Subject: Self-driving tennis ball launcher

Hello,

We supply court equipment to clubs, academies and coaches. They want a practice partner, not a machine that stands in one spot. Please design a self-driving ball launcher that runs sideways along the baseline at up to 4 m/s while it keeps facing the net. It should find its own way and notice people. We expect to sell 2,000 a year, as a premium product.

It should hold 120 approved balls (65.4 to 68.6 mm, 7 kg in all) and serve one a second on average. Ball speed should run from 30 to 120 km/h, with topspin or backspin, and from flat drives to full-court lobs that peak at 7 m. One charge must last an hour and a half of moving play. Our service points stock and charge removable 36 V packs, so please use that voltage.

One coach tows it from the store to the court and sets it up without tools. Put away, it must fit a space 450 mm wide, 550 mm deep and 1,200 mm high. Without balls it should weigh no more than 25 kg, because it gets lifted into cars.

It lives on clay and hard courts, with dust, felt, sun and the odd shower. Players will lean on it, so one side may have to carry the whole weight, balls included. Anything worked by foot must take 150 N. Fingers must be safe at the launcher (ISO 13854), and the emergency stop (IEC 60204-1) must halt it within 4 m from full speed.

Our maker is a sheet-metal and plastics shop with hand assembly. It will pay for moulds, but not for press dies for metal parts, and it has no welders to spare.

Regards,
Purchasing, court equipment

---

**Running sideways, standing narrow**

The robot must face the net while it travels along the baseline. An ordinary pair of drive wheels, left and right, would have to turn the whole machine before each run. Wheels with rollers in their rims can go sideways at once, but clay gets into the rollers. I put two plain hub motors one behind the other, 284 mm apart, both rolling sideways. Different wheel speeds turn the body, so aiming left and right needs no axis of its own.

Empty, the robot comes to about 28.5 kg, and 35.5 kg with balls. Speeding up at 3 m/s² takes 35.5 × 3 = 107 N, or 107 × 0.085 / 2 = 4.5 N m a wheel on 170 mm tyres. The motors give 7 N m rated, and 450 rpm is 4.0 m/s. Each axle lies in an aluminium saddle, and a 10 mm steel cap bears on its flat. A peak of 14 N m presses about 2.6 kN on the flat's edge. Four M6 screws at 6 N m clamp with roughly 5 kN each.

Two wheels in line fall over sideways, so something must reach out. A fixed stance as wide as I want would measure 711 mm over the castors, against 450 allowed. So there are two folding outriggers. Folded, their four castors carry the robot for towing, and the tyres hang 52 mm clear. Swung out by 32°, the castors' stems stand 308 mm from the middle and the body sinks onto its tyres. The leading castors trail inward by 17 mm, so braking at 3 m/s² could tip it only with a centre of mass higher than 291 × 9.81 / 3 = 952 mm.

If the castors were rigid, a hollow in the court would lift a tyre. A damped 30 N gas spring on each leg holds them down lightly, so the tyres keep about 220 of the 280 N empty weight. A rubber buffer takes over when the robot leans, and then a hardened 8 mm pin stops the leg. The target weight, 32 kg with balls, all on one side makes 52 N m at the pivot at riding height and 56 at the end stop; the specification's 54 lies between. At the real mass and the end stop it is 348 N × 0.179 m = 62 N m. That puts 34 MPa in the two 24 × 1.5 leg tubes where they leave their heads, and 6063-T6 yields at about 170. The pin sees about 530 MPa when both heads share the load, and twice that if one touches first, which is why it is hardened: at 60 HRC it breaks only above 2,000.

A knob, pressed in by 6 mm, frees each leg, and a toe bar pushes it out. Under 150 N that 6 mm bar sees 150 × 236 / 4 / 21.2 = 417 MPa as a beam on loose ends. Mild steel would bend, so it is 42CrMo4, which has to be ordered quenched and tempered to yield at about 900.

**Throwing a ball at 120 km/h**

Air pressure throws hard but gives no spin. Two wheels side by side give sidespin. Two stacked wheels give topspin or backspin by their difference in speed, so I stack them. They are 130 mm across and reach 6,000 rpm, or 41 m/s at the tread.

At full speed the treads slip, so grip sets the ball's speed. A 58 g ball at 33.3 m/s carries 32 J. With a 38 mm gap, each tread's squeeze adds up to about 980 mm² along the way. At 25 N/mm and a friction of 0.8 that gives 2 × 0.8 × 25 × 980 = 39 J, or 37 m/s. A gentler gap of 50 mm would give about 18 J and 25 m/s. Stiffness and friction are assumed, so the first article has to prove this. The ball presses about 363 N on each wheel, a quarter of what one 6901 bearing carries standing.

The wheels have glass-filled nylon cores with rubber moulded on, each driven directly by an outrunner. They run between two 6 mm aluminium cheeks, 79 mm apart, because a squeezed ball swells to about 77.

**From flat drive to lob**

Leaving out air drag, and launched 0.4 m up, a lob that peaks at 7 m and crosses 23.8 m needs about 48°. A drive at 120 km/h then clears the net by about 0.1 m at 6°. So the launcher tilts from 6 to 50°. I hang it on the line of fire, 70 mm ahead of the gap. At the outlet's throat, 67 mm further on, the ball's way then shifts by only 73 mm over the whole range. With the ball's own slanting height that fills 161 mm of an opening 183 mm tall, so the outer shell can stand still. Only 5 mm are left under the flattest drive, though, and one that scatters low by over 2° grazes the lip. Reshaping the rail's end, as listed below, has to cure that too.

About 3.6 kg, centred some 76 mm behind that axis, weighs 2.7 N m. A worm motor through an 18-tooth steel pinion and a nylon sector cut from 72 teeth gives 6.2 N m. The worm holds itself, so there is no brake.

Weight alone can't bring a ball into the gap at 50°: the last stretch runs uphill. Two rail blades therefore press the ball against the upper wheel, which carries it in. Their ramp slopes at 60° to the line of fire, so it still falls by 10° at the steepest shot. They squeeze the smallest ball by 1.0 mm and the largest by 4.5, so even a ball that has stopped gets launched.

**Balls, bag and feeding**

A turning disc with four pockets lies under the heap. At 30 rpm it offers two pockets a second. If all 70 N of balls dragged on it at a friction of 0.5 and a radius of 70 mm, it would need 2.5 N m; the geared motor gives 4. A bent steel rod on the disc breaks arches in the heap. The bag lifts off two sprung catches, and a sprung key then holds the disc shut.

**Frame, skins and wiring**

The backbone is two 3 mm aluminium side plates joined by folded channels, all laser-cut and screwed into clinch nuts. That needs neither press dies nor welding. The base pan is 5 mm because the wheels load it. The shells are PC-ABS mouldings with 2.5 mm walls and carry no driving loads. Leg heads and sockets are die-cast, since at 8,000 of each a year a mould replaces a lot of milling. Pivot blocks, foot ends and the apron under the lower wheel are sawn from extrusions.

Motors, gas springs, castors, tow handle, cameras, ultrasonic sensors and all electronics but the control board are bought. Motor leads run low and along the side plates. The launcher's leads loop close to the tilt axis, where they move least. The control board sits under a cover that is open only to the rear.

Assembly starts with the hub motors on the base pan, then the left plate, the shelf with its board, and the launcher from the bench. The right plate closes the frame. Top plate, shells, outriggers and bag follow. Fuses are changed from outside, and a stray ball comes out through a rear hatch.

**Check against the brief**

- Stored size: met. 403 mm wide with the castors turned outward, 475 deep with them turned to the rear, 1,071 high, against 450, 550 and 1,200.
- Mass of 25 kg: missed. The assemblies add up to about 28.5 kg; outriggers, hub motors and frame make up 16.6 of it. The 25 kg stays in the specification as the target. Those three must lose 3.5 kg, first through smaller hub motors, since speeding up takes only 4.5 of their 7 N m; what legs and frame can give up has to be worked out. The model that follows has none of the changes in this list yet, and the weight, the bag, the rail's end, the lift for folding and the shells' sun protection hold up its release.
- 120 balls: missed with the bag zipped shut, which takes about 80. The other 40 need some 10 litres more, so a larger bag is the first thing to change. Its shape has to be worked out: only 129 mm are left above it, and behind it the coach's hand needs room round the pulled-out handle.
- 4 m/s facing the net: to be tested. The motors' 450 rpm gives 4.0 m/s with nothing to spare. Finding its way and noticing people are to be tested too.
- 30 to 120 km/h with spin: missed at the fast end, and to be tested below it. On the fastest drives both treads slip and the rail adds topspin of its own. I also expect shots to scatter by up to about 5° in height. That is 1 m at the net, which the fastest drive at 6° clears by 0.1 m only with air drag left out, so the rail's end must be reshaped to hand each ball over along the line of fire, and tried out with a higher aim. Its new curve has to be worked out.
- One ball a second: to be tested. I expect seven pockets in ten to fill, or 1.4 balls a second, unevenly spaced.
- Drives and 7 m lobs: missed for the fastest drives, which scatter into the net as said above. The 6 to 50° range covers the angles; all other flight is to be tested.
- An hour and a half: to be tested. The 36 V, 7 Ah pack holds 252 Wh, which allows 168 W on average. It slides out at the rear; I still have to ask whether the service points' packs fit its dock.
- Towing and setting up without tools: missed when the robot is put away. No tool is needed, with a handle that pulls out to 1,059 mm, press knobs and toe bars. To fold the legs again, the coach has to lift the body by 52 mm. That, and towing over clay on 50 mm castors, are to be tested. One hand is on the knob meanwhile, and a slip would drop 28.5 kg beside the coach's feet, so a foot lever must do the lifting and latch at the top, on a base wide enough to keep the robot upright while its castors are off the court; its stroke has to be worked out, and its own weight saved elsewhere.
- Weight on one side, and 150 N by foot: leg tubes, stop pin and toe bar hold by the sums above; the rest of the load path is to be tested.
- Fingers: the treads run outward at the gap, and the tie bar between the cheeks stands 27 mm off the tread, where ISO 13854 asks for 25. The other gaps are to be tested with a test finger.
- Stop within 4 m: to be tested. I expect 2.7 m on hard court and 3.4 m on clay. The button starts a category 1 stop, which IEC 60204-1 allows: the drivers brake, then relays cut the power. What a single fault in that circuit does has to be worked out.
- Dust and showers: to be tested.
- Sun: missed. The shells are unpainted PC-ABS, which fades and turns brittle outdoors, so they need paint or a plastic that stands sunlight, such as the knob's ASA.
- Cost: not costed.

design.py (build123d, millimetres) builds the pieces and their assembly, and ends with product, the parts list, where each made piece names the folder of its shop programs. Its other words: bodies: what moves as one, the first standing still; joins: how the copies of a body hold; joints: a tree, each at 0 in the pose drawn; flexible: thin and springy; stops: copies that meet at the end of a range; loops: pins that close a linkage; couples: gears, screws, belts and cables; springs: their two ends; cables: drawn only; order: each copy with the way it comes from, and how far; show: about six seconds of the product at work; set: formed after fitting; bends: pressed aside as the other moves; carries: the load of its use; yearly: how many are made in a year; spec: the ratings, loads, sizes and flows of such a product; drives: what moves each axis; tools: tool points with their payload. Part 1 of 5:

FILE: design.py
import math
from bisect import bisect
from functools import cache

from build123d import *


# Shells. They share one frame with the robot: x to the right, y to the rear, z up from the court.
WALL = 2.5
COVE = WALL / 2  # radius of the inside corners between walls
SEAM_X = 110  # front, nose and rear shell meet the side shells here
SEAM_GAP = 0.3
SHELL_BOTTOM, NOSE_TOP, SHELL_TOP = 102, 272, 678
REAR_SEAM, REAR_Y, REAR_CORNER = 152, 168, 103
REAR_GAP = 0.6  # the rear seam leaves room for the gates' scars on its edges
SEAM_ROWS = [(90, -117), (146, -140), (223, -171), (272, -190), (330, -196), (383, -197), (450, -195), (521, -190), (570, -185), (624, -174), (655, -158), (678, -138), (690, -124)]  # z, y
FRONT_ROWS = [(262, 100, -203, 8), (330, 100, -209, 8), (400, 100, -207, 6), (520, 100, -203, 4), (570, 101, -197, 4), (624, 101, -186, 6), (655, 102, -170, 8), (678, 102, -150, 8), (690, 102, -136, 8)]  # z, corner x, corner y, crown
NOSE_ROWS = [(90, 94, -180, 14), (130, 95, -208, 18), (165, 96, -224, 20), (198, 96, -233, 22), (208, 96, -233, 22), (240, 98, -219, 16), (272, 100, -204, 8), (282, 100, -199, 6)]
SIDE_ROWS = [(90, 114, 32, 119, -60), (146, 115, 36, 123, -68), (223, 116, 38, 127, -80), (275, 118, 36, 131, -90), (305, 126, 30, 137, -100), (335, 146, 31, 152, -105), (360, 163, 35, 166, -105),
             (380, 167, 36, 169, -105), (400, 160, 33, 164, -105), (420, 142, 25, 151, -105), (442, 132, 20, 141, -105), (500, 132, 20, 144, -105), (560, 134, 20, 152, -100), (612, 137, 21, 161, -90),
             (640, 135, 22, 156, -85), (660, 130, 24, 143, -80), (678, 123, 24, 130, -75), (690, 118, 24, 121, -70)]  # z, x of the bright strip's outer edge, its depth, flank x, y where the flank begins
FLANK_END, REAR_STRIP = 108, 15
OUTLET_Z, OUTLET_Y, OUTLET_TILT = 532, -208, 2
OUTLET_W, OUTLET_H = 140, 264
HOOD_STEPS = [(0, 0, 0), (4, 4, 1), (12, 11, 3), (30, 20, 7), (62, 26, 11)]  # depth, growth at the sides, growth at the ends
THROAT_W, THROAT_H, THROAT_END, THROAT_DROP, THROAT_DEPTH = 122, 183, 38, 9.5, 25
BADGE_Z, BADGE_Y, BADGE_SIZE, BADGE_R, BADGE_T, BADGE_RIM = 333, -216, 52, 11, 3, 2
UPPER_EYE_Z, LOWER_EYE_Z, NOSE_TIP_Y, LENS_D = 636, 200, -248, 14
BEZEL_W, BEZEL_H, UPPER_BEZEL_Y = 37, 45, OUTLET_Y + 8
FACET_W, FACET_H, FACET_Y, FACET_LEAN = (74, 40), 17, -207.5, 15  # the steep facet at the top of the nose: its widths above and below
NOTCH_W, NOTCH_Z, NOTCH_Y = 66, 673, -145  # the notch before the front catch, and where the shell's part of it meets the deck's
ARCH_W, ARCH_TOP = 150, 116
ACCENT_Z, ACCENT_W, ACCENT_SET, ACCENT_T = (130, 220), 18, 17, 1.5
RECESS_HALF, RECESS_TOP, RECESS_X = 76, 408, 105.5
GRIP_Y, GRIP_Z, GRIP_W, GRIP_H, GRIP_X = -18, 602, 96, 50, 136
SONAR_Y, SONAR_Z, SONAR_X, SONAR_D = 60, 612, 161, 22
POD_Y, POD_Z, POD_W, POD_H, POD_RISE = 4, 600, 168, 76, 3
GILL_Y, GILL_PITCH, GILLS, GILL_W, GILL_Z, GILL_RISE = -92, 34, 6, 9, (418, 545), 1.8
SIDE_SCREW_Z, REAR_SCREW_Z, SIDE_SCREW_SET = (146, 223, 279, 431, 502, 567, 631), (146, 290, 502, 575), 13
VENT_Z, VENT_PITCH, VENTS, VENT_W, VENT_H = 150, 9, 6, 110, 3.5
HATCH_Z, HATCH_W, HATCH_H, HATCH_LAP = 440, 96, 124, 12  # the opening through which a stray ball is taken out
HATCH_SCREWS = [(x * (HATCH_W + HATCH_LAP) / 2, y * (HATCH_H + HATCH_LAP) / 2) for x in (-1, 1) for y in (-1, 1)]

# Deck, collar and feeder
FEED_Y = -9
FLOOR_Z = 653  # underside of the deck's well
COLLAR_W, COLLAR_L, COLLAR_R, COLLAR_TOP, COLLAR_DRAFT = 232, 238, 42, 703, 1
COLLAR_FLOOR, FLOOR_RIBS, COLLAR_FLANGE = FLOOR_Z + 7.5, (27, 52, 92), 10
BAG_RIVETS = [(u * x, FEED_Y + v * y) for x, y in ((COLLAR_W / 2 + 5, 50), (55, COLLAR_L / 2 + 5)) for u in (-1, 1) for v in (-1, 1)]
WELL_PLAY, RIM_TOP, RIM_START = 2, 696, -88
BAY_W, BAY_DEPTH = 72, 13
POCKETS, POCKET_D, POCKET_R, DROP_D = 4, 73, 69, 76  # for balls of 65.4 to 68.6 (ITF)
POCKET_START = 90 - 180 / POCKETS  # parked between two pockets, the disc shuts the drop hole
DISC_D, DISC_H, DISC_HUB, THRUST_WASHER = 220, 66, 29, (30, 42, 1)  # a ball sinks wholly into its pocket, and the others roll over it
DOG_D, DOG_L, DOG_SLOT, DOG_SCREW_Z, DOG_LEAD = 22, 21, 5, 6, 2.5
KEY_L, KEY_H, KEY_T, KEY_Z, FEED_SPRING = 58, 7, 4, 6.5, (18, 1.4, 50)
CROWN_R, CROWN_H, INDEX_R = 22, 5, 64
BAG_SWITCH_AT, INDEX_AT = (80, FEED_Y), (-INDEX_R, FEED_Y)
DECK_SCREWS = [(x, FEED_Y + y) for x in (-72, 72) for y in (-85, 85)]
STRIKER_Z, STRIKER_HOLES = 687, (56, 13)
STIRRER_D, STIRRER_W, STIRRER_SEAT, STIRRER_RISE, STIRRER_ARM, STIRRER_LEAN, STIRRER_BEND = 6, 50, 30, 17, 100, 48, 12
STIRRER_SLOT = 1.6  # one socket is longer by this much, for the bent rod's span of +-0.6
HOPPER_W, HOPPER_L, HOPPER_R, HOPPER_Y, HOPPER_T = 300, 334, 52, -13, 2
HOPPER_MOUTH, HOPPER_Z, HOPPER_SLOPE, HOPPER_LIP = DISC_D + 4, COLLAR_FLOOR + WALL + DISC_H + 2, 10, 11
HOPPER_SCREWS = [(x, FEED_Y + y) for x in (-90, 90) for y in (-121, 121)]
GUARD_SIZE, GUARD_R, GUARD_T, GUARD_Y, GUARD_Z = 96, 16, 4, FEED_Y + 81, HOPPER_Z + 4
GUARD_CLAMP, GUARD_CLAMP_Y, GUARD_SCREW_X, GUARD_BOSS = (64, 16, 2), FEED_Y + 121, 20, 10

# Bag
BAG_T, PANEL_T, ZIP_W = 3, 5, 25
BAG_PROFILE = [(-150, COLLAR_TOP, 24), (-206, 755, 36), (-90, 1068, 70), (118, 1068, 70), (165, 940, 160), (165, 735, 36), (135, COLLAR_TOP, 24)]  # y, z, radius
BAND_ROWS = [(700, 130), (720, 111), (740, 93), (780, 76), (820, 69), (900, 67), (1070, 67)]  # z, half width
SAG_ROWS = [(700, 16), (720, 6), (750, 0), (1070, 0)]  # z, how far the panels' seam hangs out from the band
PANEL_X, PANEL_Z, PANEL_LEAN, PANEL_SPLAY, PANEL_MIDDLE, PANEL_STEP = 162.5, 760, 0.14, 0.05, (5, 880), 2.5
PATCH_ENDS, PATCH_W, SLIDER_Z = ((84, 1016), (108, 956)), 16, 1018
WINDOW_W, WINDOW_L, WINDOW_RIM = 60, 254, 8
POUCH_W, POUCH_H, POUCH_R, POUCH_T, POUCH_AT = 156, 184, 56, 1.5, (-8, 862)
POUCH_ROWS = [(0, 12), (5, 24), (16, 32), (38, 36)]  # inset, height
STRAP_AT, STRAP_WAY, STRAP_W, STRAP_T = (108, 140), 53, 36, 4
STRAP_POINTS = [(-14, 992), (16, 984), (43, 948), (50, 885), (45, 825), (30, 790), (4, 776)]  # out from the bag, z

# Frame
PLATE_X, PLATE_T = 100, 3
INNER_X = PLATE_X - PLATE_T
PLATE_OUTLINE = [(-118, 106), (-136, 146), (-166, 223), (-186, 272), (-191, 383), (-191, 431), (-187, 502), (-180, 567), (-166, 631), (-154, 650), (156, 650), (156, 134), (96, 106)]
PLATE_WINDOWS = [(-116, 354, 46, 128), (-92, 542, 96, 112), (0, 505, 40, 174), (0, 312, 40, 56), (92, 522, 72, 176), (84, 338, 88, 140), (-102, 188, 58, 62), (76, 186, 84, 76),
                 (-58, 446, 52, 52), (-162, 456, 24, 72), (-64, 276, 44, 36)]  # y, z, width, height
BASE_Z, BASE_Y, SHELF_Z, SHELF_Y, TOP_Y = 112, -18, 230, 4, 7
MEMBERS = [(-190, 272, 1), (-154, 622, 1), (REAR_Y - WALL, 340, -1), (REAR_Y - WALL, 612, -1)]  # y of the web's outer face, z, the way its flanges point
MEMBER_ROW, SHELL_SCREW_X, PILOT_X, ROD_SCREW_X = 14, (68, 83), 30, 52
REAR_MEMBER_H, REAR_MEMBER_LIP = 56, 15
CLINCH_HOLE = {3: 4.2, 4: 5.4, 6: 8.7}
POST_Z, POST_L, POST_W, POST_DEPTH, POST_T = 437, 356, 64, 20, 2
POST_SCREWS = [(y, POST_Z + s * (POST_L / 2 - 10)) for y in (-14, 14) for s in (-1, 1)]
GUIDE_OUTLINE, GUIDE_T = [(28, 400), (158, 400), (158, 548), (94, 638), (28, 638)], 1.5
GUIDE_POSTS, GUIDE_STANDOFF = [(42, 424), (42, 590), (144, 530)], 35
POST_CLIPS, POST_CLIP_Y = (310, 470, 570), 12  # heights of the cable clips' screws
LAUNCH_CLIPS, FRONT_CLIPS = [(-45, z) for z in (338, 385)], [(-150, z) for z in (330, 520)]
PILOT = 2.8  # for 3.5 thread-forming screws
FRONT_SCREWS = [(s * x, y, z + MEMBER_ROW) for s in (-1, 1) for x, (y, z, _) in zip(SHELL_SCREW_X, MEMBERS)]
NOSE_SCREWS = [(s * SHELL_SCREW_X[0], MEMBERS[0][0], MEMBERS[0][1] - MEMBER_ROW) for s in (-1, 1)]
REAR_SCREWS = [(s * PILOT_X, z + row) for s in (-1, 1) for (_, z, _), row in zip(MEMBERS[2:], (-MEMBER_ROW, MEMBER_ROW))]
ROD_SCREWS = [(s * ROD_SCREW_X, z) for s in (-1, 1) for _, z, _ in MEMBERS[2:]]
SPINE_W, SPINE_T, CAMERA_SCREW_X = 76, 2, 10
DEFLECTOR_Y, DEFLECTOR_W, DEFLECTOR_FLANGE, DEFLECTOR_DROP, DEFLECTOR_RAMP, DEFLECTOR_ANGLE = 101, 112, 24, 11, 82, 42
DEFLECTOR_SCREWS = [(x, 121) for x in (-47, 47)]
BAFFLE_Y, BAFFLE_W, BAFFLE_FLANGE, BAFFLE_DROP, BAFFLE_NOTCH = 19, 108, 20, 48, (30, 44)
BAFFLE_SCREWS = [(x, 3) for x in (-40, 40)]
CATCH_Y, CATCH_SCREW_X = COLLAR_L / 2 + 7.5, 22
CATCH_SCREWS = [(x, FEED_Y + y) for x in (-CATCH_SCREW_X, CATCH_SCREW_X) for y in (-CATCH_Y, CATCH_Y)]

# Drive wheels: 6.5 inch hub motors
TYRE_D, TYRE_W, RIM_D, AXLE_D, AXLE_FLAT, AXLE_Z = 170, 46, 126, 16, 6, 137
WHEEL_Y = (-160, 124)
SADDLE_SET, SADDLE_L, SADDLE_W, CAP_T = 52, 40, 56, 10
SADDLE_BOLTS = [(x, y) for x in (-19, 19) for y in (-11, 11)]
SADDLE_Y = (WHEEL_Y[0] + SADDLE_SET, WHEEL_Y[1] - SADDLE_SET)

# Electrics
BATTERY = (104, 150, 70)
DOCK_Y, DOCK_L, DOCK_T, DOCK_FOOT, LATCH_Y = 100, 120, 2, 20, 140
DOCK_SCREWS = [(x, DOCK_Y + y) for x in (-67, 67) for y in (-45, 45)]
PLUG_Y = REAR_Y - BATTERY[1] - 9
PLUG_SCREWS = [(x, PLUG_Y) for x in (-18, 18)]
FUSE, FUSE_BLADE, FUSE_PITCH = (8.9, 29.2, 21.6), (0.8, 8, 12.7), 16.3  # MAXI blade fuse, ISO 8820-3 type E
HOLDER, HOLDER_COLLAR, HOLDER_WELL, FUSE_CAP = (16, 42, 40), (12, 32.4, 4), 12, (15, 35.4, 16)  # across, high, long
FUSE_X, FUSE_Z, HOLDER_Y, HOLDER_SCREW_Y = 85, SHELF_Z + 24, 160, (-30, -10)  # the holder's screws count from its rear face
HOLDER_SCREWS = [(s * FUSE_X, HOLDER_Y + y) for s in (-1, 1) for y in HOLDER_SCREW_Y]
BOARD, BOARD_Y, BOARD_Z = (164, 96, 1.6), -86, SHELF_Z + 8
BOARD_HOLES = [(x, y) for x in (-77, 0, 77) for y in (-26, 26)]
SOCKETS = {"battery": (0, 39), "drive fuse": (24, 39), "launch fuse": (-24, 39), "drive power": (52, 39), "launch power": (-52, 39),
           "drive bus": (76, 11), "launch bus": (-76, 11), "computer": (76, -11.25), "power button": (-76, -10),
           "drive brake": (61, 1), "launch brake": (-61, 1), "left sonar": (-70, -41), "stop button": (-57, -41), "ball sensor": (-45, -41), "index sensor": (-32, -41),
           "feed motor": (-15, -41), "bag switch": (2, -41), "pitch motor": (22, -41), "home sensor": (44, -41), "right sonar": (64, -41)}
POWER_PITCH = {1: 10.9, 0: 13, -1: 7.2}  # XT90 on the drive rail, at the right; the battery's plug of 80 A in the middle; XT60 on the launch rail
COVER_H, COVER_T, COVER_LEAN, COVER_LUG, COVER_SCREWS = 40, 2, 4, 12, [(x, BOARD_Y - 58) for x in (-58, 58)]
BRAKE, BRAKE_X, BRAKE_PITCH = (30, 48, 10), {"chopper": 22, "relay": 56}, 60
BRAKE_SCREWS = [(s * x, BOARD_Y + e * BRAKE_PITCH / 2) for s in (-1, 1) for x in BRAKE_X.values() for e in (-1, 1)]
COMPUTER, COMPUTER_SCREWS = (104, 72, 38), [(x, y) for x in (-44, 44) for y in (-28, 28)]
DRIVER, DRIVER_SCREWS = (86, 62, 20), [(x, y) for x in (-37, 37) for y in (-25, 25)]
DRIVER_SOCKETS = {"first motor": (-30, 0), "power": (-10, 0), "bus": (10, 0), "second motor": (30, 0), "brake": (-20, 20)}
COMPUTER_SOCKETS = {"board": (39, 4), "upper camera": (-39, 4), "lower camera": (22, -22)}
SOCKET_DEPTH = 11
DRIVER_AT = (-20, 182)
CABLE_WAY_X, CABLE_WAY_Y, CABLE_WAY_D = 58, -14, 40
BUTTON_D, STOP_AT, POWER_AT = 16, (-24, 657), (26, 657)
STOP_BOSS_D, STOP_BOSS_H = 33, 14  # on its boss, the stop button latches 12 clear of the trolley handle
ROD_X, ROD_Y, ROD_FOOT, ROD_TOP, ROD_TRAVEL, HANDLE_W, HANDLE_H = 72, 181, 300, 688, 350, 174, 21
WORM_SCREWS = [(x, y) for x in (-35, 13) for y in (-15, 15)]  # 58 x 40 worm gear motor
PITCH_MOTOR, FEED_MOTOR, WORM_PILOT = (33, 31.5, 52), (36, 35.8, 57), 13  # thickness of the gearbox, diameter and length of the motor
FEED_MOTOR_SCREWS = [(-y, FEED_Y + x) for x, y in WORM_SCREWS]

# Outriggers
PIVOT_X, PIVOT_Z, LEG_L, LEG_Y, LEG_LEAN = 141, 377, 293, 55, 2.6
# Spread by LEG_RIDE, the tyres carry the robot, and gas springs and their buffers keep the castors on the court. The lock lets each leg float
# from LEG_FLOAT to its stop, which takes its castors from 6 under the tyres to 8.5 over them
LEG_RANGE, LEG_FLOAT, LEG_RIDE = (-0.5, 35), 30, 32.2
STRUT_X, STRUT_L, STRUT_STROKE, STRUT_D, STRUT_ROD, STRUT_EYE, STRUT_END, BUFFER_L = 21, 300, 60, 15, 6, 14, 18, 16
STRUT_THREAD, STRUT_SEAT, STRUT_NUT, STRUT_WASHER = 22, 6, 3, (6.4, 12, 1.6)  # M6 on the rod, and how far it stands in the eye
FOOT_X, FOOT_Z = PIVOT_X + LEG_L * math.sin(math.radians(LEG_LEAN)), PIVOT_Z - LEG_L * math.cos(math.radians(LEG_LEAN))
LEG_D, LEG_WALL, LEG_TOP, LEG_FOOT, LEG_PINS = 24, 1.5, 24.5, 27, (60, LEG_L - 38)
HEAD_D, HEAD_W, HUB_W, SLEEVE_D, SLEEVE_L, SLEEVE_SEAM = 50, 34, 16, 33, 114, 84
SOCKET_D, SOCKET_L, RING_D, RING_W, RING_BORE = 36, 86, 53, 40, 44
FOOT_D, FOOT_WALL, FOOT_HALF, END_W, END_L, END_DROP, END_CAP_T = 40, 3, 207, 46, 62, 25, 3
CASTOR_Y, CASTOR_D, CASTOR_W, CASTOR_TRAIL, CASTOR_H = 180, 50, 48, 17, FOOT_Z - END_DROP
CASTOR_TURNS = {(-1, -1): -55, (1, -1): 185, (-1, 1): 15, (1, 1): 140}  # side, end: the way that the wheels trail
FOOT_PLAY = 0.6  # of the pieces that are fast on the foot tube; their screws draw them home on one side
FOOT_BUSH_BORE, FOOT_BUSH_FLANGE, FOOT_BUSH_BARB, FOOT_BUSH_ARM = 40.4, (52, 2), (0.5, 2), 16  # it runs on drawn tube of 40 +-0.15 (EN 754) and its paint
CRANK, CRANK_L, CRANK_ARM, LINK_W, LINK_T, LINK_GAP, LINK_PIN = 30, 65, 18, 12, 6, 19, 8
LANE, PRONG_Y, CRANK_SCREWS = LINK_T + 0.25, 19.5, (14, 24)  # link, spacer and gas spring lie side by side in the forks of block and crank
BLOCK_LUG, BLOCK_FORKS, CRANK_FORK = (28, 20), (-11, 13), -18  # x of the forks' floors
BLOCK_L, BLOCK_H, BLOCK_FOOT, BLOCK_STEM, BLOCK_BOLT = 58, 56, 8, 26, 21
CLIP_GROOVE, CLIP_SLOT, WIDE_CLIP_SLOT = {12: 11.5, 16: 15.2, 20: 19}, 1.1, 1.3  # DIN 471
TUBE_D, JOURNAL_D, TUBE_HALF, PLUNGER_D, LOCK_PIN, LOCK_Y, LOCK_TRAVEL = 20, 16, 66, 10, 6, -40.5, 6
PLUNGER_Y, LOCK_SPRING, STEM_L = (-72.5, -26), (9, 1, 30), 115
TUBE_COLLAR, TUBE_KEY, KEY_FLOOR, KEYWAY_TOP = 24, (6, 14), 6.5, 12.8  # DIN 6885 on a shaft of 20
KNOB_Y, KNOB_L, KNOB_D, KNOB_CONE, KNOB_RIBS, KNOB_WELL = -199, 36, 42, 17, 24, 9
TOE_Y, TOE_R, TOE_D, TOE_HUB, TOE_T, TOE_SCREW = 120, 53, 6, 8, 4, -108
TOE_ANGLE = {1: 198, -1: 270}
FOOT_HOLES = [(y * s, angle) for s in (-1, 1) for angle, row in ((90, [*CRANK_SCREWS, TOE_Y - 28, TOE_Y - 14, TOE_Y]),
                                                                 (TOE_ANGLE[-1] + TOE_SCREW, [TOE_Y - 14, TOE_Y])) for y in row]

PITCH_Y, PITCH_Z, LEAD, PITCH, PITCH_RANGE = -116, 463, 70, 8, (6, 50)
LAUNCH_D, LAUNCH_W, LAUNCH_GAP, CORE_D, TREAD_RIBS = 130, 52, 38, 114, 48  # the gap grips a ball hard enough for the fastest drive
WHEEL_RISE = (LAUNCH_D + LAUNCH_GAP) / 2
CHEEK_X, CHEEK_T = 39.5, 6  # a squeezed ball swells to 77
TIE_Y, TIE_Z, TIE_W, TIE_T, CHEEK_FRONT = -92, 103, 10, 3, -68  # a finger has 25 between the tie bar and the tread (ISO 13854)
CHEEK_OUTLINE = [(22, -116), (78, -48), (161, 46), (156, 122), (100, 122), (76, 93), (60, 93), (54, 119), (16, 139), (-10, 139), (-26, 113), (TIE_Y, 111), (TIE_Y, 95), (CHEEK_FRONT, 76),
                 (CHEEK_FRONT, 34), (-LEAD - 21, 13), (-LEAD - 21, -13)]  # below, it follows the apron
CHEEK_WINDOWS = [(44, 5, 58), (104, 52, 54), (-36, 50, 40), (22, -46, 24)]  # y, z, diameter
CHEEK_CLIP = (-14, 13)
SHAFT_D, SHAFT_JOURNAL, SHAFT_PIN_X, SHAFT_FLAT, MOTOR_PCD = 16, 12, -24, 5, 36
HUB_FLANGE, HUB_BORE, STATOR_Z, STATOR_BORE, STATOR_D, BELL_D, BELL_SEAT = (44, 6), 17, (8.5, 20.5), 22, 40, 46, (13, 23)  # heights are from the cheek
DOVETAILS, BALANCE_HOLES = 24, 12
HOOD_R, HOOD_T, HOOD_AIM, HOOD_SPAN, HOOD_FOOT, HOOD_SCREW = 68, 2, 30, 50, 32, (17, 40)  # its middle lies HOOD_AIM behind the upper wheel's top
APRON_T, APRON_DRUM, APRON_R, APRON_TIP, APRON_SPAN = 2, 70, 69, 215, (148, 285)  # radii of its mid-wall about the pitch axis and the lower wheel, and angles about each
APRON_PORT, APRON_SLIT, APRON_TAP, APRON_LOBE = (3.3, 8), 1.7, 10, 13  # screw ports for M4
RAIL_CENTRE, RAIL_R, RAIL_DEPTH, RAIL_ARC, RAIL_FLARE, RAIL_TIP, RAIL_T = (48, 62), 90.5, 19, 95, 44, 61, 5  # the blade's back and its flared upper end
RAIL_GAP, RAIL_GRIP = 59.5, (42, 60)  # first stage: between these angles behind the upper wheel's bottom, the rail presses balls of 65.4 to 68.6 (ITF) 1 to 4.5 against the tread
RAIL_BEND, RAIL_KNEE, RAIL_TOE, RAIL_TOE_L = 90, 40, 24, 40  # radii before and after the first stage; slope and length of the toe, which turns the ball into the gap
RAIL_SPACER, SPACER_D, SPACER_WALL, RAIL_ROD = (CHEEK_X - RAIL_T) / 2, 10, 1.5, 6
TRUNNION_FLANGE, TRUNNION_T, TRUNNION_D, TRUNNION_PCD, TRUNNION_PLAY = 36, 4, 16, 26, 0.4
MODULE, PINION_TEETH, SECTOR_TEETH, SECTOR_CUT, GEAR_W = 1.5, 18, 72, range(-3, 11), 8  # the sector's teeth are counted from the mesh
PINION_Z = PITCH_Z - MODULE * (PINION_TEETH + SECTOR_TEETH) / 2
PINION_L, PINION_HUB, PINION_SCREW, PINION_BACKLASH, PITCH_STANDOFF = 16, 18, 12.5, 0.08, 30
PITCH_POSTS = [(PITCH_Y + y, z) for y in (-32, 32) for z in (364, 404)]
PITCH_POST_D, PITCH_SPIGOT = 10, (7, 2.5)  # the posts' spigots stand in reamed holes, and keep the gears' centres within 0.2
HOME_R, HOME_ANGLE = 40, -39
LIMIT_R, LIMIT_ANGLE, LIMIT_D, LIMIT_BORE, LIMIT_L, LIMIT_DRAFT, LIMIT_SLOT = 37, -75, 12, 7, 14, 1 / 50, 14  # a boss on the sector runs in a slot of the bracket, whose ends stop the launcher
PITCH_OVERRUN = 0.3  # from each end of the working range to its stop
PITCH_LIMITS = (PITCH_RANGE[0] - PITCH_OVERRUN, PITCH_RANGE[1] + PITCH_OVERRUN)


ON = (Align.CENTER, Align.CENTER, Align.MIN)
UNDER = (Align.CENTER, Align.CENTER, Align.MAX)


def blend(rows, z):
    """The values of the rows at height z, on curves that pass through them and never overshoot."""
    k = min(max(bisect([r[0] for r in rows], z) - 1, 0), len(rows) - 2)
    h = rows[k + 1][0] - rows[k][0]
    t, values = (z - rows[k][0]) / h, []
    for i in range(1, len(rows[0])):
        rates = [(b[i] - a[i]) / (b[0] - a[0]) for a, b in zip(rows, rows[1:])]
        slopes = [rates[0], *(2 * p * q / (p + q) if p * q > 0 else 0 for p, q in zip(rates, rates[1:])), rates[-1]]
        values.append((1 + 2 * t) * (1 - t) ** 2 * rows[k][i] + t * (1 - t) ** 2 * h * slopes[k] + t * t * (3 - 2 * t) * rows[k + 1][i] + t * t * (t - 1) * h * slopes[k + 1])
    return values


def skin(section, z0, z1, depth=0.0, step=11):
    """A loft from z0 to z1 through section(z), an anticlockwise list of corners (x, y, reach of the rounding). depth moves the surface inward."""
    count, wires = round((z1 - z0) / step), []
    for k in range(count + 1):
        z = z0 + (z1 - z0) * k / count
        here, below, above = ([Vector(x, y, z) for x, y, _ in section(z + dz)] for dz in (0, -4, 4))
        corners = []
        for i, p in enumerate(here):
            ways = [(p - here[i - 1]).normalized(), (here[(i + 1) % len(here)] - p).normalized()]
            inward = [Vector(-w.Y, w.X) for w in ways]
            a, b = (depth * math.hypot(1, (above[i] - below[i]).dot(n) / 8) for n in inward)
            middle = (inward[0] + inward[1]).normalized()
            across = Vector(middle.Y, -middle.X)
            cos, sin = middle.dot(inward[0]), across.dot(inward[0])
            corners.append(p + middle * ((a + b) / 2 / cos) + across * ((a - b) / 2 * sin / (sin * sin + 0.05)))
        wires.append(rounded_wire(corners, [r and r - 0.3 * depth for _, _, r in section(z)]))
    return Solid.make_loft(wires)


def rounded_wire(corners, reaches):
    """A closed outline whose corners are blended over their reach."""
    ends = [(p + (corners[i - 1] - p).normalized() * r, p + (corners[(i + 1) % len(corners)] - p).normalized() * r) for i, (p, r) in enumerate(zip(corners, reaches))]
    edges = []
    for i, (p, r) in enumerate(zip(corners, reaches)):
        edges += [Edge.make_bezier(ends[i][0], p, ends[i][1])] if r else []
        edges.append(Edge.make_line(ends[i][1], ends[(i + 1) % len(corners)][0]))
    return Wire(edges)


def peg(a, b, d, d_end=None):
    """A cylinder or cone from a to b."""
    way = Vector(b) - Vector(a)
    plane = Plane(a, z_dir=way)
    return Solid.make_cylinder(d / 2, way.length, plane) if d_end in (None, d) else Solid.make_cone(d / 2, d_end / 2, way.length, plane)


def slab(x, y, z):
    """A box between the limits x, y and z."""
    return Solid.make_box(x[1] - x[0], y[1] - y[0], z[1] - z[0], Plane((x[0], y[0], z[0])))


def flare(plane, steps, ruled=True):
    """A loft through rounded rectangles (height over the plane, width, length, corner radius)."""
    return Solid.make_loft([plane.offset(h) * (frame := Wire.make_rect(w, l)).fillet_2d(r, frame.vertices()) for h, w, l, r in steps], ruled)


def oval(plane, width, length, end):
    """A slot's outline along the plane's y, whose ends are half ellipses as deep as end."""
    straight = length / 2 - end
    cap = Edge.make_ellipse(width / 2, end, start_angle=0, end_angle=180).moved(Pos(0, straight))
    side = Edge.make_line((width / 2, -straight), (width / 2, straight))
    return plane * Wire([side, cap, side.rotate(Axis.Z, 180), cap.rotate(Axis.Z, 180)])


def edges_at(edges, *heights):
    """Those edges that lie level at one of the heights."""
    return [edge for edge in edges if any(all(abs((edge @ u).Z - z) < 0.001 for u in (0, 0.3, 0.7)) for z in heights)]


def polar(radius, angle):
    return radius * math.cos(math.radians(angle)), radius * math.sin(math.radians(angle))


# ---------------------------------------------------------------- shells

OUTLET_PLANE = Plane((0, OUTLET_Y, OUTLET_Z), x_dir=(1, 0, 0), z_dir=(0, -math.cos(math.radians(OUTLET_TILT)), math.sin(math.radians(OUTLET_TILT))))
BADGE_PLANE = Plane((0, BADGE_Y, BADGE_Z), x_dir=(1, 0, 0), z_dir=(0, -1, 0))


def seam_y(z):
    return blend(SEAM_ROWS, z)[0]


SIDE_SCREWS = [(round(seam_y(z)) + SIDE_SCREW_SET + 5 * (z < 300), z) for z in SIDE_SCREW_Z] + [(REAR_SEAM - SIDE_SCREW_SET - 3, z) for z in REAR_SCREW_Z]


def face_section(rows, z):
    """A crowned face between two chamfers, which run on past the seam."""
    x, y, crown = blend(rows, z)
    past = (SEAM_X + 9 * (SEAM_X - x) / (seam_y(z) - y), seam_y(z) + 9)
    return [(-past[0], past[1] + 70, 0), (-past[0], past[1], 0), (-x, y, 4), (0, y - crown, 80), (x, y, 4), (*past, 0), (past[0], past[1] + 70, 0)]


def front_section(z):
    return face_section(FRONT_ROWS, z)


def nose_section(z):
    return face_section(NOSE_ROWS, z)


def side_section(z):
    """The right side shell: bright strip, facet, flank, and the same again toward the rear."""
    x, depth, flank, start = blend(SIDE_ROWS, z)
    rear_x = (x + flank) / 2 - 2
    front, rear = seam_y(z) - 6 * depth / (x - SEAM_X), REAR_SEAM + 6 * REAR_STRIP / (rear_x - SEAM_X)
    return [(80, front, 0), (SEAM_X - 6, front, 0), (x, seam_y(z) + depth, 7), (flank, start, 14), (flank, FLANK_END, 14), (rear_x, REAR_SEAM - REAR_STRIP, 7), (SEAM_X - 6, rear, 0), (80, rear, 0)]


def behind_seam(lap=0.0):
    """All that lies between the front seam and the rear one."""
    line = Edge.make_spline([Vector(-300, seam_y(z) - lap, z) for z in range(70, 711, 16)])
    a, b = line @ 0, line @ 1
    corners = [b, *(Vector(-300, REAR_SEAM - REAR_GAP, p.Z) for p in (b, a)), a]
    return Solid.extrude(Face(Wire([line, *(Edge.make_line(p, q) for p, q in zip(corners, corners[1:]))])), (600, 0, 0))


def hood(depth):
    """The swelling that carries the outlet's rim."""
    steps = [(-2 * bool(depth), 0, 0), *HOOD_STEPS[1:]]
    return Solid.make_loft([oval(OUTLET_PLANE.offset(-d), OUTLET_W + 2 * (w - 1.2 * depth), OUTLET_H + 2 * (h - depth), OUTLET_W / 2 - 3 + h - 1.2 * depth) for d, w, h in steps])


def badge_pad(depth):
    return flare(BADGE_PLANE.offset(-depth), [(0, BADGE_SIZE + 5, BADGE_SIZE + 5, BADGE_R + 2), (-8, BADGE_SIZE + 45, BADGE_SIZE + 45, BADGE_R + 22)])


def badge_rim():
    outside, seat = ((BADGE_SIZE + grow, BADGE_SIZE + grow, BADGE_R + grow / 2) for grow in (4.6, 0.4))
    relief = flare(Plane(BADGE_PLANE * Pos(0, -BADGE_SIZE / 2)), [(0, 8, 1.4, 0.5), (BADGE_RIM, 8.4, 1.8, 0.7)])  # for the scar of the badge's gate
    return flare(BADGE_PLANE, [(0, *outside), (BADGE_RIM, *(size - 0.8 for size in outside))]).cut(flare(BADGE_PLANE, [(0, *seat), (BADGE_RIM, *(size + 0.4 for size in seat))]), relief)


def catch_notch(grow):
    """It opens toward the front, and its floor sheds water."""
    rings = [[(s * (NOTCH_W / 2 + grow + wider + h / 20), NOTCH_Y + y, NOTCH_Z - grow - wider + h) for s, h in ((-1, 0), (1, 0), (1, 30), (-1, 30))] for y, wider in ((10, -0.7), (-50, 3.5))]
    return Solid.make_loft([Wire.make_polygon(ring) for ring in rings], True)


def deck_bay(lap=0.0):
    """The room of the deck's front bay."""
    return slab((-BAY_W / 2 - 6, BAY_W / 2 + 6), (NOTCH_Y - lap, 0), (FLOOR_Z, 750))


def bosses(rows, screws):
    """Bosses behind a crowned face for 3.5 thread-forming screws, and their holes."""
    def face_y(x, z):
        corner, y, crown = blend(rows, z)
        return y - crown * (1 - abs(x) / corner)

    def post(x, y, z):
        rim = [Vector(x + u, face_y(x + u, z + v) + WALL / 2, z + v) for u, v in ((4, 0), (0, 4), (0, -4))]
        root = Plane(rim[1], z_dir=(rim[1] - rim[0]).cross(rim[2] - rim[0]))
        return max(peg((x, y, z), (x, y - 40, z), 7.5, 8.3).split(root, Keep.BOTH), key=lambda part: part.center().Y)

    return [post(*screw) for screw in screws], [peg((x, y, z), (x, face_y(x, z) + WALL + 0.6, z), PILOT, PILOT - 0.45) for x, y, z in screws]


def front_room(wall):
    return skin(front_section, 264, 688, wall).fuse(hood(wall), badge_pad(wall)).cut(catch_notch(wall))


def make_front_shell():
    posts, holes = bosses(FRONT_ROWS, FRONT_SCREWS)
    with BuildPart() as shell:
        add(skin(front_section, 266, 686))
        add([hood(0), badge_pad(0), badge_rim()])
        add(front_room(WALL), mode=Mode.SUBTRACT)
        add([behind_seam(), catch_notch(0), deck_bay()], mode=Mode.SUBTRACT)
        add(slab((-150, 150), (-260, 0), (NOSE_TOP + SEAM_GAP, SHELL_TOP)), mode=Mode.INTERSECT)
        add(posts)
        add(holes, mode=Mode.SUBTRACT)
    return shell.part


def funnel(depth):
    """The outlet's funnel, from the rim in to the throat."""
    mouth = oval(OUTLET_PLANE.offset(2.1), OUTLET_W - 11 + 2 * depth, OUTLET_H - 16 + 3.4 * depth, OUTLET_W / 2 - 8 + depth)
    inner = Plane(OUTLET_PLANE.from_local_coords((0, -THROAT_DROP, -THROAT_DEPTH)), x_dir=(1, 0, 0), z_dir=OUTLET_PLANE.z_dir)
    return Solid.make_loft([mouth, oval(inner, THROAT_W + 2 * depth, THROAT_H + 3.4 * depth, THROAT_END + depth)], True)


def make_outlet_surround():
    with BuildPart() as surround:
        add(funnel(2))
        add(Solid.extrude(Face(oval(OUTLET_PLANE, OUTLET_W, OUTLET_H, OUTLET_W / 2 - 3)), OUTLET_PLANE.z_dir * 2))
        fillet([edge for edge in surround.edges(Select.NEW) if OUTLET_PLANE.to_local_coords(edge @ 0.5).Z < 1], 1)
        add(funnel(0), mode=Mode.SUBTRACT)
        split(bisect_by=OUTLET_PLANE.offset(2), keep=Keep.BOTTOM)
        ends = [(0, y, UPPER_EYE_Z) for y in (UPPER_BEZEL_Y, OUTLET_Y + 24)]
        add([peg(*ends, 21, 22) & funnel(1), peg(*ends, 22, 21).cut(funnel(1))])  # camera bezel
        add(peg((0, OUTLET_Y + 3, UPPER_EYE_Z), (0, OUTLET_Y + 25, UPPER_EYE_Z), LENS_D + 1, LENS_D + 2), mode=Mode.SUBTRACT)
    return surround.part


def make_badge():
    with BuildPart() as badge:
        add(flare(Plane.XY, [(0, BADGE_SIZE, BADGE_SIZE, BADGE_R), (BADGE_T, BADGE_SIZE - 0.4, BADGE_SIZE - 0.4, BADGE_R - 0.2)]))
        fillet(badge.edges().group_by(Axis.Z)[-1], 1.8)
    return badge.part


def eye_ring(y, width, height):
    return oval(Plane((0, y, LOWER_EYE_Z), x_dir=(1, 0, 0), z_dir=(0, -1, 0)), width, height, width / 2)


def eye_cup(depth):
    """The oval funnel round the lower camera."""
    return Solid.make_loft([eye_ring(NOSE_TIP_Y - 2, BEZEL_W - 2 + 2.4 * depth, BEZEL_H - 1 + 2.8 * depth), eye_ring(NOSE_TIP_Y + 11 + depth, LENS_D + 4 + 1.2 * depth, LENS_D + 5 + 1.2 * depth)], True)


def bezel(depth):
    return Solid.make_loft([eye_ring(NOSE_TIP_Y + y + depth, BEZEL_W + grow - 2 * depth, BEZEL_H + grow - 2 * depth) for y, grow in ((0, 0), (16, 5))], True)


def nose_facet(depth):
    plane = Plane((0, FACET_Y, NOSE_TOP), x_dir=(1, 0, 0), z_dir=(0, *polar(1, 180 - FACET_LEAN))).offset(-depth)
    half = lambda grow: [(FACET_W[1] / 2 + grow / 2, -FACET_H - grow), (FACET_W[0] + 1.5 * grow - FACET_W[1] / 2, FACET_H)]
    return Solid.make_loft([plane.offset(h) * Wire.make_polygon([(s * x, y) for s in (1, -1) for x, y in half(0.6 * (h + depth))[::s]]) for h in (0, 16)], True)


def nose_room(wall):
    return skin(nose_section, 92, 281, wall, 7).fuse(bezel(wall)).cut(eye_cup(wall), nose_facet(wall))


def make_nose():
    posts, holes = bosses(NOSE_ROWS, NOSE_SCREWS)
    with BuildPart() as nose:
        add(skin(nose_section, 94, 279, 0, 7))
        add(bezel(0))
        add(nose_room(WALL), mode=Mode.SUBTRACT)
        add([behind_seam(), nose_facet(0), eye_cup(0), peg((0, NOSE_TIP_Y, LOWER_EYE_Z), (0, NOSE_TIP_Y + 20, LOWER_EYE_Z), LENS_D + 1)], mode=Mode.SUBTRACT)
        with BuildSketch(Plane.XZ):  # outline with the arch over the drive wheel
            half = ARCH_W / 2
            Polygon((-150, SHELL_BOTTOM), (-half - 14, SHELL_BOTTOM), (-half, ARCH_TOP), (half, ARCH_TOP), (half + 14, SHELL_BOTTOM), (150, SHELL_BOTTOM), (150, NOSE_TOP), (-150, NOSE_TOP), align=None)
        extrude(amount=300, mode=Mode.INTERSECT)
        add(posts)
        add(holes, mode=Mode.SUBTRACT)
    return nose.part


def make_right_accent():
    ends = [Vector(seam_y(z) - ACCENT_SET, z) for z in ACCENT_Z]
    with BuildPart() as accent:
        with BuildSketch(Plane.YZ.offset(90)):
            SlotCenterPoint((ends[0] + ends[1]) / 2, ends[1], ACCENT_W)
        extrude(amount=30)
        add(skin(nose_section, 94, 279, -ACCENT_T, 7), mode=Mode.INTERSECT)
        add(skin(nose_section, 94, 279, -0.03, 7), mode=Mode.SUBTRACT)
    return accent.part


def make_left_accent():
    return mirror(make_right_accent(), Plane.YZ)


def side_dents(depth):
    """Leg recess, carrying grip and sonar seat, grown by depth."""
    recess = Plane((RECESS_X - depth, 0, RECESS_TOP - 200), x_dir=(0, 1, 0), z_dir=(1, 0, 0))
    grip = Plane((GRIP_X - depth, GRIP_Y, GRIP_Z), x_dir=(0, 1, 0), z_dir=(1, 0, 0))
    w, l = 2 * (RECESS_HALF + depth), 400 + 2 * depth
    dents = [flare(recess, [(0, w, l, 8 + depth), (80, w + 5, l + 5, 10.5 + depth)]),
             flare(grip, [(0, GRIP_W - 16 + 2 * depth, GRIP_H - 16 + 2 * depth, 9 + depth), (40, GRIP_W + 8 + 2 * depth, GRIP_H + 8 + 2 * depth, 21 + depth)])]
    return [*(dent.fillet(COVE + depth, dent.faces().sort_by(Axis.X)[0].edges()) for dent in dents),
            peg((SONAR_X - 4 - depth, SONAR_Y, SONAR_Z), (SONAR_X + 10, SONAR_Y, SONAR_Z), SONAR_D + 11 + 2 * depth, SONAR_D + 14 + 2 * depth)]


def screw_wells(depth):
    """Wells for the screws that hold a side shell to the frame, grown by depth."""
    return [peg((PLATE_X + 2 - depth * 2 / WALL, y, z), (170, y, z), 6.4 + 1.4 * depth, 8 + 1.4 * depth) for y, z in SIDE_SCREWS]

def pod(depth):
    """The raised panel round the grip and the sonar, depth under its outer face."""
    plane = Plane((SONAR_X, POD_Y, POD_Z), x_dir=(0, 1, 0), z_dir=(1, 0, 0))
    steps = [(h, POD_W - 1.2 * h - 2.4 * depth, POD_H - 1.2 * h - 2.4 * depth, 24 - 0.6 * h - 1.2 * depth) for h in (-17, 8)]
    return flare(plane, steps) & skin(side_section, 540, 660, depth - POD_RISE)


def side_room(wall, lap=0.0, cove=0.0):
    """The room inside a side shell; cove rounds the corners where the dents' walls meet the flank."""
    inside, dents = skin(side_section, 91, 689, wall).fuse(slab((0, SEAM_X - WALL + lap), (-350, 350), (30, 750))).fuse(pod(wall)), side_dents(wall)
    room = inside.cut(*dents)
    if cove:
        room = room.fillet(cove, [edge for edge in new_edges(inside, *dents, combined=room) if (edge @ 0.5).Z > SHELL_BOTTOM])
    return room.cut(*screw_wells(wall))


def knob_hole():
    """The way of the knob and its stem through the shoulder."""
    end = KNOB_Y + KNOB_L + 12
    return peg((PIVOT_X, -260, PIVOT_Z), (PIVOT_X, end, PIVOT_Z), KNOB_D + 3.2, KNOB_D + 0.8).fuse(peg((PIVOT_X, end, PIVOT_Z), (PIVOT_X, 6 - RECESS_HALF, PIVOT_Z), 14, 12))


def gills(depth):
    """The ridges on the flank, depth under their outer face."""
    with BuildPart() as ridges:
        with BuildSketch(Plane.YZ.offset(125)):
            with Locations(*[(GILL_Y + k * GILL_PITCH, sum(GILL_Z) / 2) for k in range(GILLS)]):
                SlotOverall(GILL_Z[1] - GILL_Z[0] - 2 * depth, GILL_W - 1.6 * depth, rotation=90)
        extrude(amount=50)
        add(skin(side_section, 93, 687, depth - GILL_RISE), mode=Mode.INTERSECT)
    return ridges.part


@cache
def side_shell():
    with BuildPart() as shell:
        add(skin(side_section, 93, 687))
        add(gills(0))
        add(pod(0))
        add(slab((90, 200), (-300, 300), (SHELL_BOTTOM, SHELL_TOP)), mode=Mode.INTERSECT)
        add(behind_seam(-SEAM_GAP), mode=Mode.INTERSECT)
        add(side_room(WALL, cove=COVE), mode=Mode.SUBTRACT)
        add(gills(WALL), mode=Mode.SUBTRACT)
        add([*side_dents(0), *screw_wells(0), knob_hole()], mode=Mode.SUBTRACT)
        with BuildSketch(Plane.YZ.offset(PLATE_X - 1)):
            with Locations(*SIDE_SCREWS):
                Circle(1.65)
            with Locations((0, PIVOT_Z)):  # the pivot block stands through this window
                RectangleRounded(BLOCK_L + 3, BLOCK_H + 2, 1)
        extrude(amount=RECESS_X - PLATE_X + 1.05, mode=Mode.SUBTRACT)
        add(peg((SONAR_X - 10, SONAR_Y, SONAR_Z), (SONAR_X, SONAR_Y, SONAR_Z), SONAR_D + 0.3), mode=Mode.SUBTRACT)
    return shell.part


def make_right_shell():
    return side_shell()


def make_left_shell():
    return mirror(side_shell(), Plane.YZ)


def rear_body(depth, z0, z1):
    """The rear shell's chamfered body."""
    past = SEAM_X + 8 * (SEAM_X - REAR_CORNER) / (REAR_Y - REAR_SEAM)
    section = [(-past, 100, 0), (past, 100, 0), (past, REAR_SEAM - 8, 0), (REAR_CORNER, REAR_Y, 4), (-REAR_CORNER, REAR_Y, 4), (-past, REAR_SEAM - 8, 0)]
    return skin(lambda z: section, z0, z1, depth, z1 - z0)


def stop_boss(depth):
    x, z = STOP_AT
    boss = peg((x, REAR_Y - 1 - depth, z), (x, REAR_Y + STOP_BOSS_H - depth, z), STOP_BOSS_D + 3 - 2 * depth, STOP_BOSS_D - 2 * depth)
    return boss.fillet(COVE + WALL - depth, boss.faces().sort_by(Axis.Y)[-1].edges())


def make_rear_shell():
    with BuildPart() as shell:
        add(rear_body(0, SHELL_BOTTOM, SHELL_TOP))
        add(stop_boss(0))
        fillet(shell.edges(Select.NEW), COVE)
        add([rear_body(WALL, SHELL_BOTTOM - 5, SHELL_TOP + 5), stop_boss(WALL), slab((-150, 150), (0, REAR_SEAM), (0, 700))], mode=Mode.SUBTRACT)
        with BuildSketch(Plane.XZ.offset(-REAR_Y - STOP_BOSS_H)):
            with Locations((-FUSE_X, FUSE_Z), (FUSE_X, FUSE_Z)):
                RectangleRounded(FUSE_CAP[0] + 3, FUSE_CAP[1] + 3, 2)
            with Locations((0, SHELF_Z + BATTERY[2] / 2)):
                RectangleRounded(BATTERY[0] + 3, BATTERY[2] + 3, 2)
            with Locations(*[(0, VENT_Z + k * VENT_PITCH) for k in range(VENTS)]):
                SlotOverall(VENT_W, VENT_H)
            with Locations(*ROD_SCREWS, *REAR_SCREWS):
                Circle(2.25)
            with Locations(STOP_AT, POWER_AT):
                Circle(BUTTON_D / 2 + 0.15)
            with Locations((0, HATCH_Z)):
                RectangleRounded(HATCH_W, HATCH_H, 8)
        extrude(amount=STOP_BOSS_H + WALL + 1, mode=Mode.SUBTRACT)
        for x, z in HATCH_SCREWS:
            add(peg((x, REAR_Y - 1, HATCH_Z + z), (x, REAR_Y - 8, HATCH_Z + z), 6.4, 6.1))
            add(peg((x, REAR_Y, HATCH_Z + z), (x, REAR_Y - 8, HATCH_Z + z), 2.3), mode=Mode.SUBTRACT)
    return shell.part


def make_hatch():
    with BuildPart() as hatch:  # its lip stands in the rear shell's opening
        with BuildSketch():
            RectangleRounded(HATCH_W + 2 * HATCH_LAP, HATCH_H + 2 * HATCH_LAP, 6)
            with Locations(*HATCH_SCREWS):
                Circle(1.65, mode=Mode.SUBTRACT)
        extrude(amount=WALL)
        with BuildSketch():
            RectangleRounded(HATCH_W - 0.6, HATCH_H - 0.6, 7.7)
            RectangleRounded(HATCH_W - 3.6, HATCH_H - 3.6, 6.2, mode=Mode.SUBTRACT)
        extrude(amount=-WALL)
        chamfer(hatch.faces().sort_by(Axis.Z)[0].outer_wire().edges(), 0.6)
    return hatch.part


def tub(grow, z0, z1):
    """The collar's drafted outline between two heights, grown on all sides."""
    size = lambda z: grow - (COLLAR_TOP - z) * math.tan(math.radians(COLLAR_DRAFT))
    return flare(Plane((0, FEED_Y, 0)), [(z, COLLAR_W + 2 * size(z), COLLAR_L + 2 * size(z), COLLAR_R + size(z)) for z in (z0, z1)])


def well(depth, top):
    """The deck's well with a bay for a catch at each end, grown by depth."""
    w, l, floor = BAY_W + 2 * depth, COLLAR_L + 2 * (BAY_DEPTH + depth), FLOOR_Z + WALL - depth
    bowl, bays = tub(WELL_PLAY + depth, floor, top), flare(Plane((0, FEED_Y, 0)), [(floor, w, l, 2 + depth), (top, w + 1.6, l + 1.6, 2.8 + depth)])
    room = bowl.fuse(bays).clean()
    room = room.fillet(COVE + WALL - depth, new_edges(bowl, bays, combined=room))
    return room.fillet(COVE + depth, edges_at(room.edges(), floor))


def make_deck():
    side, front = side_section(SHELL_TOP), front_section(SHELL_TOP)
    half = [front[4], (SEAM_X, seam_y(SHELL_TOP), 2), *side[2:6], (SEAM_X, REAR_SEAM, 2), (REAR_CORNER, REAR_Y, 4)]
    outline = [front[3], *half, *[(-x, y, r) for x, y, r in half[::-1]]]
    top = SHELL_TOP + WALL
    rim = flare(Plane((0, FEED_Y, 0)), [(z, COLLAR_W + 2 * g, COLLAR_L + 2 * g, COLLAR_R + g) for z, g in ((top - 1, WELL_PLAY + WALL - 0.1), (RIM_TOP, WELL_PLAY + WALL - 0.5))])
    with BuildPart() as deck:
        add(Solid.extrude(Face(rounded_wire([Vector(x, y, SHELL_TOP) for x, y, _ in outline], [r for _, _, r in outline])), (0, 0, WALL)))
        for wall, root in ((well(WALL, top - 1), SHELL_TOP), (rim, top)):
            add(wall)
            fillet(edges_at(deck.edges(Select.NEW), root), COVE)
        with BuildSketch(Plane.YZ):  # the rim guides the collar at the sides and the rear, and runs out toward the front
            Polygon((-150, top), (RIM_START - 23, top), (RIM_START + 10, RIM_TOP), (-150, RIM_TOP), align=None)
        extrude(amount=150, both=True, mode=Mode.SUBTRACT)
        add([well(0, RIM_TOP + 2), catch_notch(0)], mode=Mode.SUBTRACT)
        with BuildSketch(Plane.XY.offset(FLOOR_Z)):
            with Locations((0, FEED_Y + POCKET_R)):
                Circle(DROP_D / 2)
            with Locations((0, FEED_Y)):
                Circle(DOG_D / 2 + 1.5)
            with Locations(*FEED_MOTOR_SCREWS, *BAFFLE_SCREWS):
                Circle(5.2)
            with Locations(BAG_SWITCH_AT):
                Circle(7)
            with Locations(INDEX_AT):
                Circle(8.5)
            with Locations(*DECK_SCREWS):
                Circle(2.25)
            with Locations(*CATCH_SCREWS):
                Circle(1.7)
        extrude(amount=WALL, mode=Mode.SUBTRACT)
    return deck.part


# ---------------------------------------------------------------- bag

def bag_runs():
    """The band's outer face from the seam under the bag, forward and round: (start, heading, length, radius or None), in y and z."""
    corners = [Vector(FEED_Y - 0.1, COLLAR_TOP), *(Vector(y, z) for y, z, _ in BAG_PROFILE), Vector(FEED_Y + 0.1, COLLAR_TOP)]
    runs, start = [], corners[0]
    for a, b, c, (_, _, r) in zip(corners, corners[1:], corners[2:], BAG_PROFILE):
        u, v = (b - a).normalized(), (c - b).normalized()
        turn = math.radians(u.get_angle(v))
        reach = r * math.tan(turn / 2)
        runs += [(start, u, (b - start).length - reach, None), (b - u * reach, u, r * turn, r)]
        start = b + v * reach
    return runs + [(start, v, (corners[-1] - start).length, None)]


def bag_station(run, share):
    """A point of a run, and the outward normal there."""
    start, heading, length, r = run
    out = Vector(-heading.Y, heading.X)
    if not r:
        return start + heading * (length * share), out
    turned = out.rotate(Axis.Z, -math.degrees(length * share / r))
    return start + (turned - out) * r, turned


def band_half(z):
    return blend(BAND_ROWS, z)[0]


def sag(z):
    return blend(SAG_ROWS, z)[0]


def along_bag(section):
    """A strip round the bag; section(z) gives its corners (x, height over the band's face)."""
    parts = []
    for run in bag_runs():
        count = max(6, round(run[2] / 7))
        stations = [bag_station(run, k / count) for k in range(count + 1)]
        parts.append(Solid.make_loft([Wire.make_polygon([(x, p.X + n.X * h, p.Y + n.Y * h) for x, h in section(p.Y)]) for p, n in stations]))
    return parts


WINDOW_RUN = bag_runs()[4]
WINDOW_SPOT, WINDOW_OUT = bag_station(WINDOW_RUN, 0.5)
WINDOW_PLANE = Plane((0, WINDOW_SPOT.X, WINDOW_SPOT.Y), x_dir=(1, 0, 0), z_dir=(0, WINDOW_OUT.X, WINDOW_OUT.Y))


def make_bag_band():
    """Spacer cloth, 3 thick, with a coated polyester face."""
    with BuildPart() as band:
        add(along_bag(lambda z: [(side * band_half(z), h) for side, h in ((-1, 0), (1, 0), (1, -BAG_T), (-1, -BAG_T))]))
        with BuildSketch(WINDOW_PLANE):
            SlotOverall(WINDOW_L - 2 * WINDOW_RIM, WINDOW_W - 2 * WINDOW_RIM, rotation=90)
        extrude(amount=2 * BAG_T, both=True, mode=Mode.SUBTRACT)
        with BuildSketch(Plane.XY.offset(COLLAR_TOP)):
            with Locations((0, FEED_Y)):
                RectangleRounded(COLLAR_W - 2 * WALL, COLLAR_L - 2 * WALL, COLLAR_R - WALL)
            with Locations(*BAG_RIVETS, *HOPPER_SCREWS):
                Circle(1.65)
        extrude(amount=2 * BAG_T, both=True, mode=Mode.SUBTRACT)
    return band.part


def make_right_zip():
    """Binding, coil, piping and slider."""
    section = [(0, 0.6), (3, 1.6), (7, 0.6), (12, -0.4), (16, 0.6), (19, 2.2), (22, 2.6), (ZIP_W, 1.6), (ZIP_W, -BAG_T), (0, -BAG_T)]
    slider = WINDOW_PLANE.shift_origin(WINDOW_PLANE.from_local_coords((band_half(SLIDER_Z) + 12, (SLIDER_Z - WINDOW_SPOT.Y) / WINDOW_RUN[1].Y)))
    with BuildPart() as zipper:
        add(along_bag(lambda z: [(band_half(z) + x, h + sag(z) * x / ZIP_W) for x, h in section]))
        add(flare(slider, [(-1, 9, 15, 3), (4, 7, 13, 2.5)]))
    return zipper.part


def make_left_zip():
    return mirror(make_right_zip(), Plane.YZ)


def panel_x(y, z):
    return PANEL_X + y * PANEL_SPLAY - (z - PANEL_Z) * PANEL_LEAN


def panel_body(depth):
    """A side panel's solid form: a rim, two facets and a step down to a flat field."""
    stations = [bag_station(run, k / n) for run in bag_runs() for n in [max(1, round(run[2] / 24))] for k in range(n) if run[2] > 12]
    middle = Vector(PANEL_MIDDLE)

    def ring(scale, inset, x):
        points = [middle + (p + n * sag(p.Y) - middle) * scale - n * inset for p, n in stations]
        return Wire([Edge.make_spline([Vector(x(p, q), q.X, q.Y) for (p, _), q in zip(stations, points)], periodic=True, parameters=spacing)])

    steps = [(b[0] - a[0]).length for a, b in zip(stations, stations[1:] + stations[:1])]
    spacing = [sum(steps[:k]) for k in range(len(steps) + 1)]
    seam = lambda p: band_half(p.Y) + ZIP_W
    crease = lambda p: seam(p) + min(20, 0.5 * (panel_x(p.X, p.Y) + PANEL_STEP - seam(p)))
    return Solid.make_loft([ring(1.03, depth, lambda p, _: 20), ring(1.01, depth, lambda p, _: seam(p) - 12), ring(0.965, 0.85 * depth, lambda p, _: crease(p) - 0.55 * depth),
                            *(ring(scale, share * depth, lambda _, q: panel_x(q.X, q.Y) + step * PANEL_STEP - depth) for scale, share, step in ((0.82, 0.4, -1), (0.7, 0.1, 1), (0.66, -0.1, 0)))], True)


def inside_zip(lap=0.0):
    """All that lies on the band's side of a panel's seam."""
    line = Edge.make_spline([Vector(band_half(z) + ZIP_W + lap, -320, z) for z in range(700, 1071, 10)])
    a, b = line @ 0, line @ 1
    corners = [b, Vector(b.X, -320, 1180), Vector(0, -320, 1180), Vector(0, -320, 600), Vector(a.X, -320, 600), a]
    return Solid.extrude(Face(Wire([line, *(Edge.make_line(p, q) for p, q in zip(corners, corners[1:]))])), (0, 640, 0))


@cache
def bag_panel():
    """EVA foam, pressed between a polyester face and lining, which take the stitches."""
    with BuildPart() as panel:
        add(panel_body(0))
        add(inside_zip(), mode=Mode.SUBTRACT)
        add(panel_body(PANEL_T), mode=Mode.SUBTRACT)
    return panel.part


def make_right_panel():
    return bag_panel()


def make_left_panel():
    return mirror(bag_panel(), Plane.YZ)


def make_side_patch():
    a, b = map(Vector, PATCH_ENDS)
    with BuildPart() as patch:
        with BuildSketch(Plane.YZ.offset(110)):
            SlotCenterPoint((a + b) / 2, b, PATCH_W)
        extrude(amount=60)
        add(panel_body(0).moved(Pos(1.5, 0, 0)), mode=Mode.INTERSECT)
        add(panel_body(0).moved(Pos(0.02, 0, 0)), mode=Mode.SUBTRACT)
    return patch.part


def make_right_strap():
    """Both ends are sewn into the panel's rim."""
    with BuildPart() as strap:
        with BuildSketch(Plane((*STRAP_AT, 0), x_dir=(*polar(1, STRAP_WAY), 0), z_dir=(*polar(1, STRAP_WAY - 90), 0))):
            with BuildLine():
                middle = Spline(*STRAP_POINTS, mode=Mode.PRIVATE)
                sides = [Spline(*(middle @ (k / 8) + (middle % (k / 8)).rotate(Axis.Z, turn) * STRAP_T / 2 for k in range(9))) for turn in (90, -90)]
                for end in (0, 1):
                    Line(*(side @ end for side in sides))
            make_face()
        extrude(amount=STRAP_W / 2, both=True)
        add([panel_body(0).moved(Pos(0.02, 0.02, 0)), inside_zip(0.1)], mode=Mode.SUBTRACT)
    return strap.part


def make_left_strap():
    return mirror(make_right_strap(), Plane.YZ)


def window_bulge(depth):
    w, l = WINDOW_W - 2 * WINDOW_RIM + 4 - 2 * depth, WINDOW_L - 2 * WINDOW_RIM + 4 - 2 * depth
    return Solid.make_loft([oval(Plane.XY.offset(h), w - s, l - s, (w - s) / 2 - 0.5) for h, s in ((-bool(depth), 0), (6 - depth, 8))], True)


def make_window():
    with BuildPart() as window:
        with BuildSketch():
            SlotOverall(WINDOW_L, WINDOW_W, rotation=90)
        extrude(amount=2)
        add(window_bulge(0))
        fillet(edges_at(window.edges(Select.NEW), 2), 1)
        for height, length, width in ((6, WINDOW_L - 50, 11), (2, WINDOW_L - 3, WINDOW_W - 3)):  # beads round the middle slot and the rim
            with BuildSketch(Plane.XY.offset(height)):
                SlotOverall(length, width, rotation=90)
                SlotOverall(length - 2.4, width - 2.4, rotation=90, mode=Mode.SUBTRACT)
            extrude(amount=0.7)
        add(window_bulge(2), mode=Mode.SUBTRACT)
        fillet(edges_at(window.edges(), 4), 1)
    return window.part


def pouch_form(depth, below=0):
    """The pouch's cushion, depth under its outer face."""
    points = [Vector(inset, h) for inset, h in ((0, -below), *POUCH_ROWS, (POUCH_W / 2, POUCH_ROWS[-1][1]))]
    inward = [(b - a).normalized().cross(Vector(0, 0, 1)) for a, b in zip(points, points[1:])]
    rings = [p + (m + n) * (depth / (1 + m.dot(n))) for p, m, n in zip(points, inward[:1] + inward, inward)]
    return flare(Plane.XY, [(p.Y, POUCH_W - 2 * p.X, POUCH_H - 2 * p.X, POUCH_R - p.X) for p in rings])
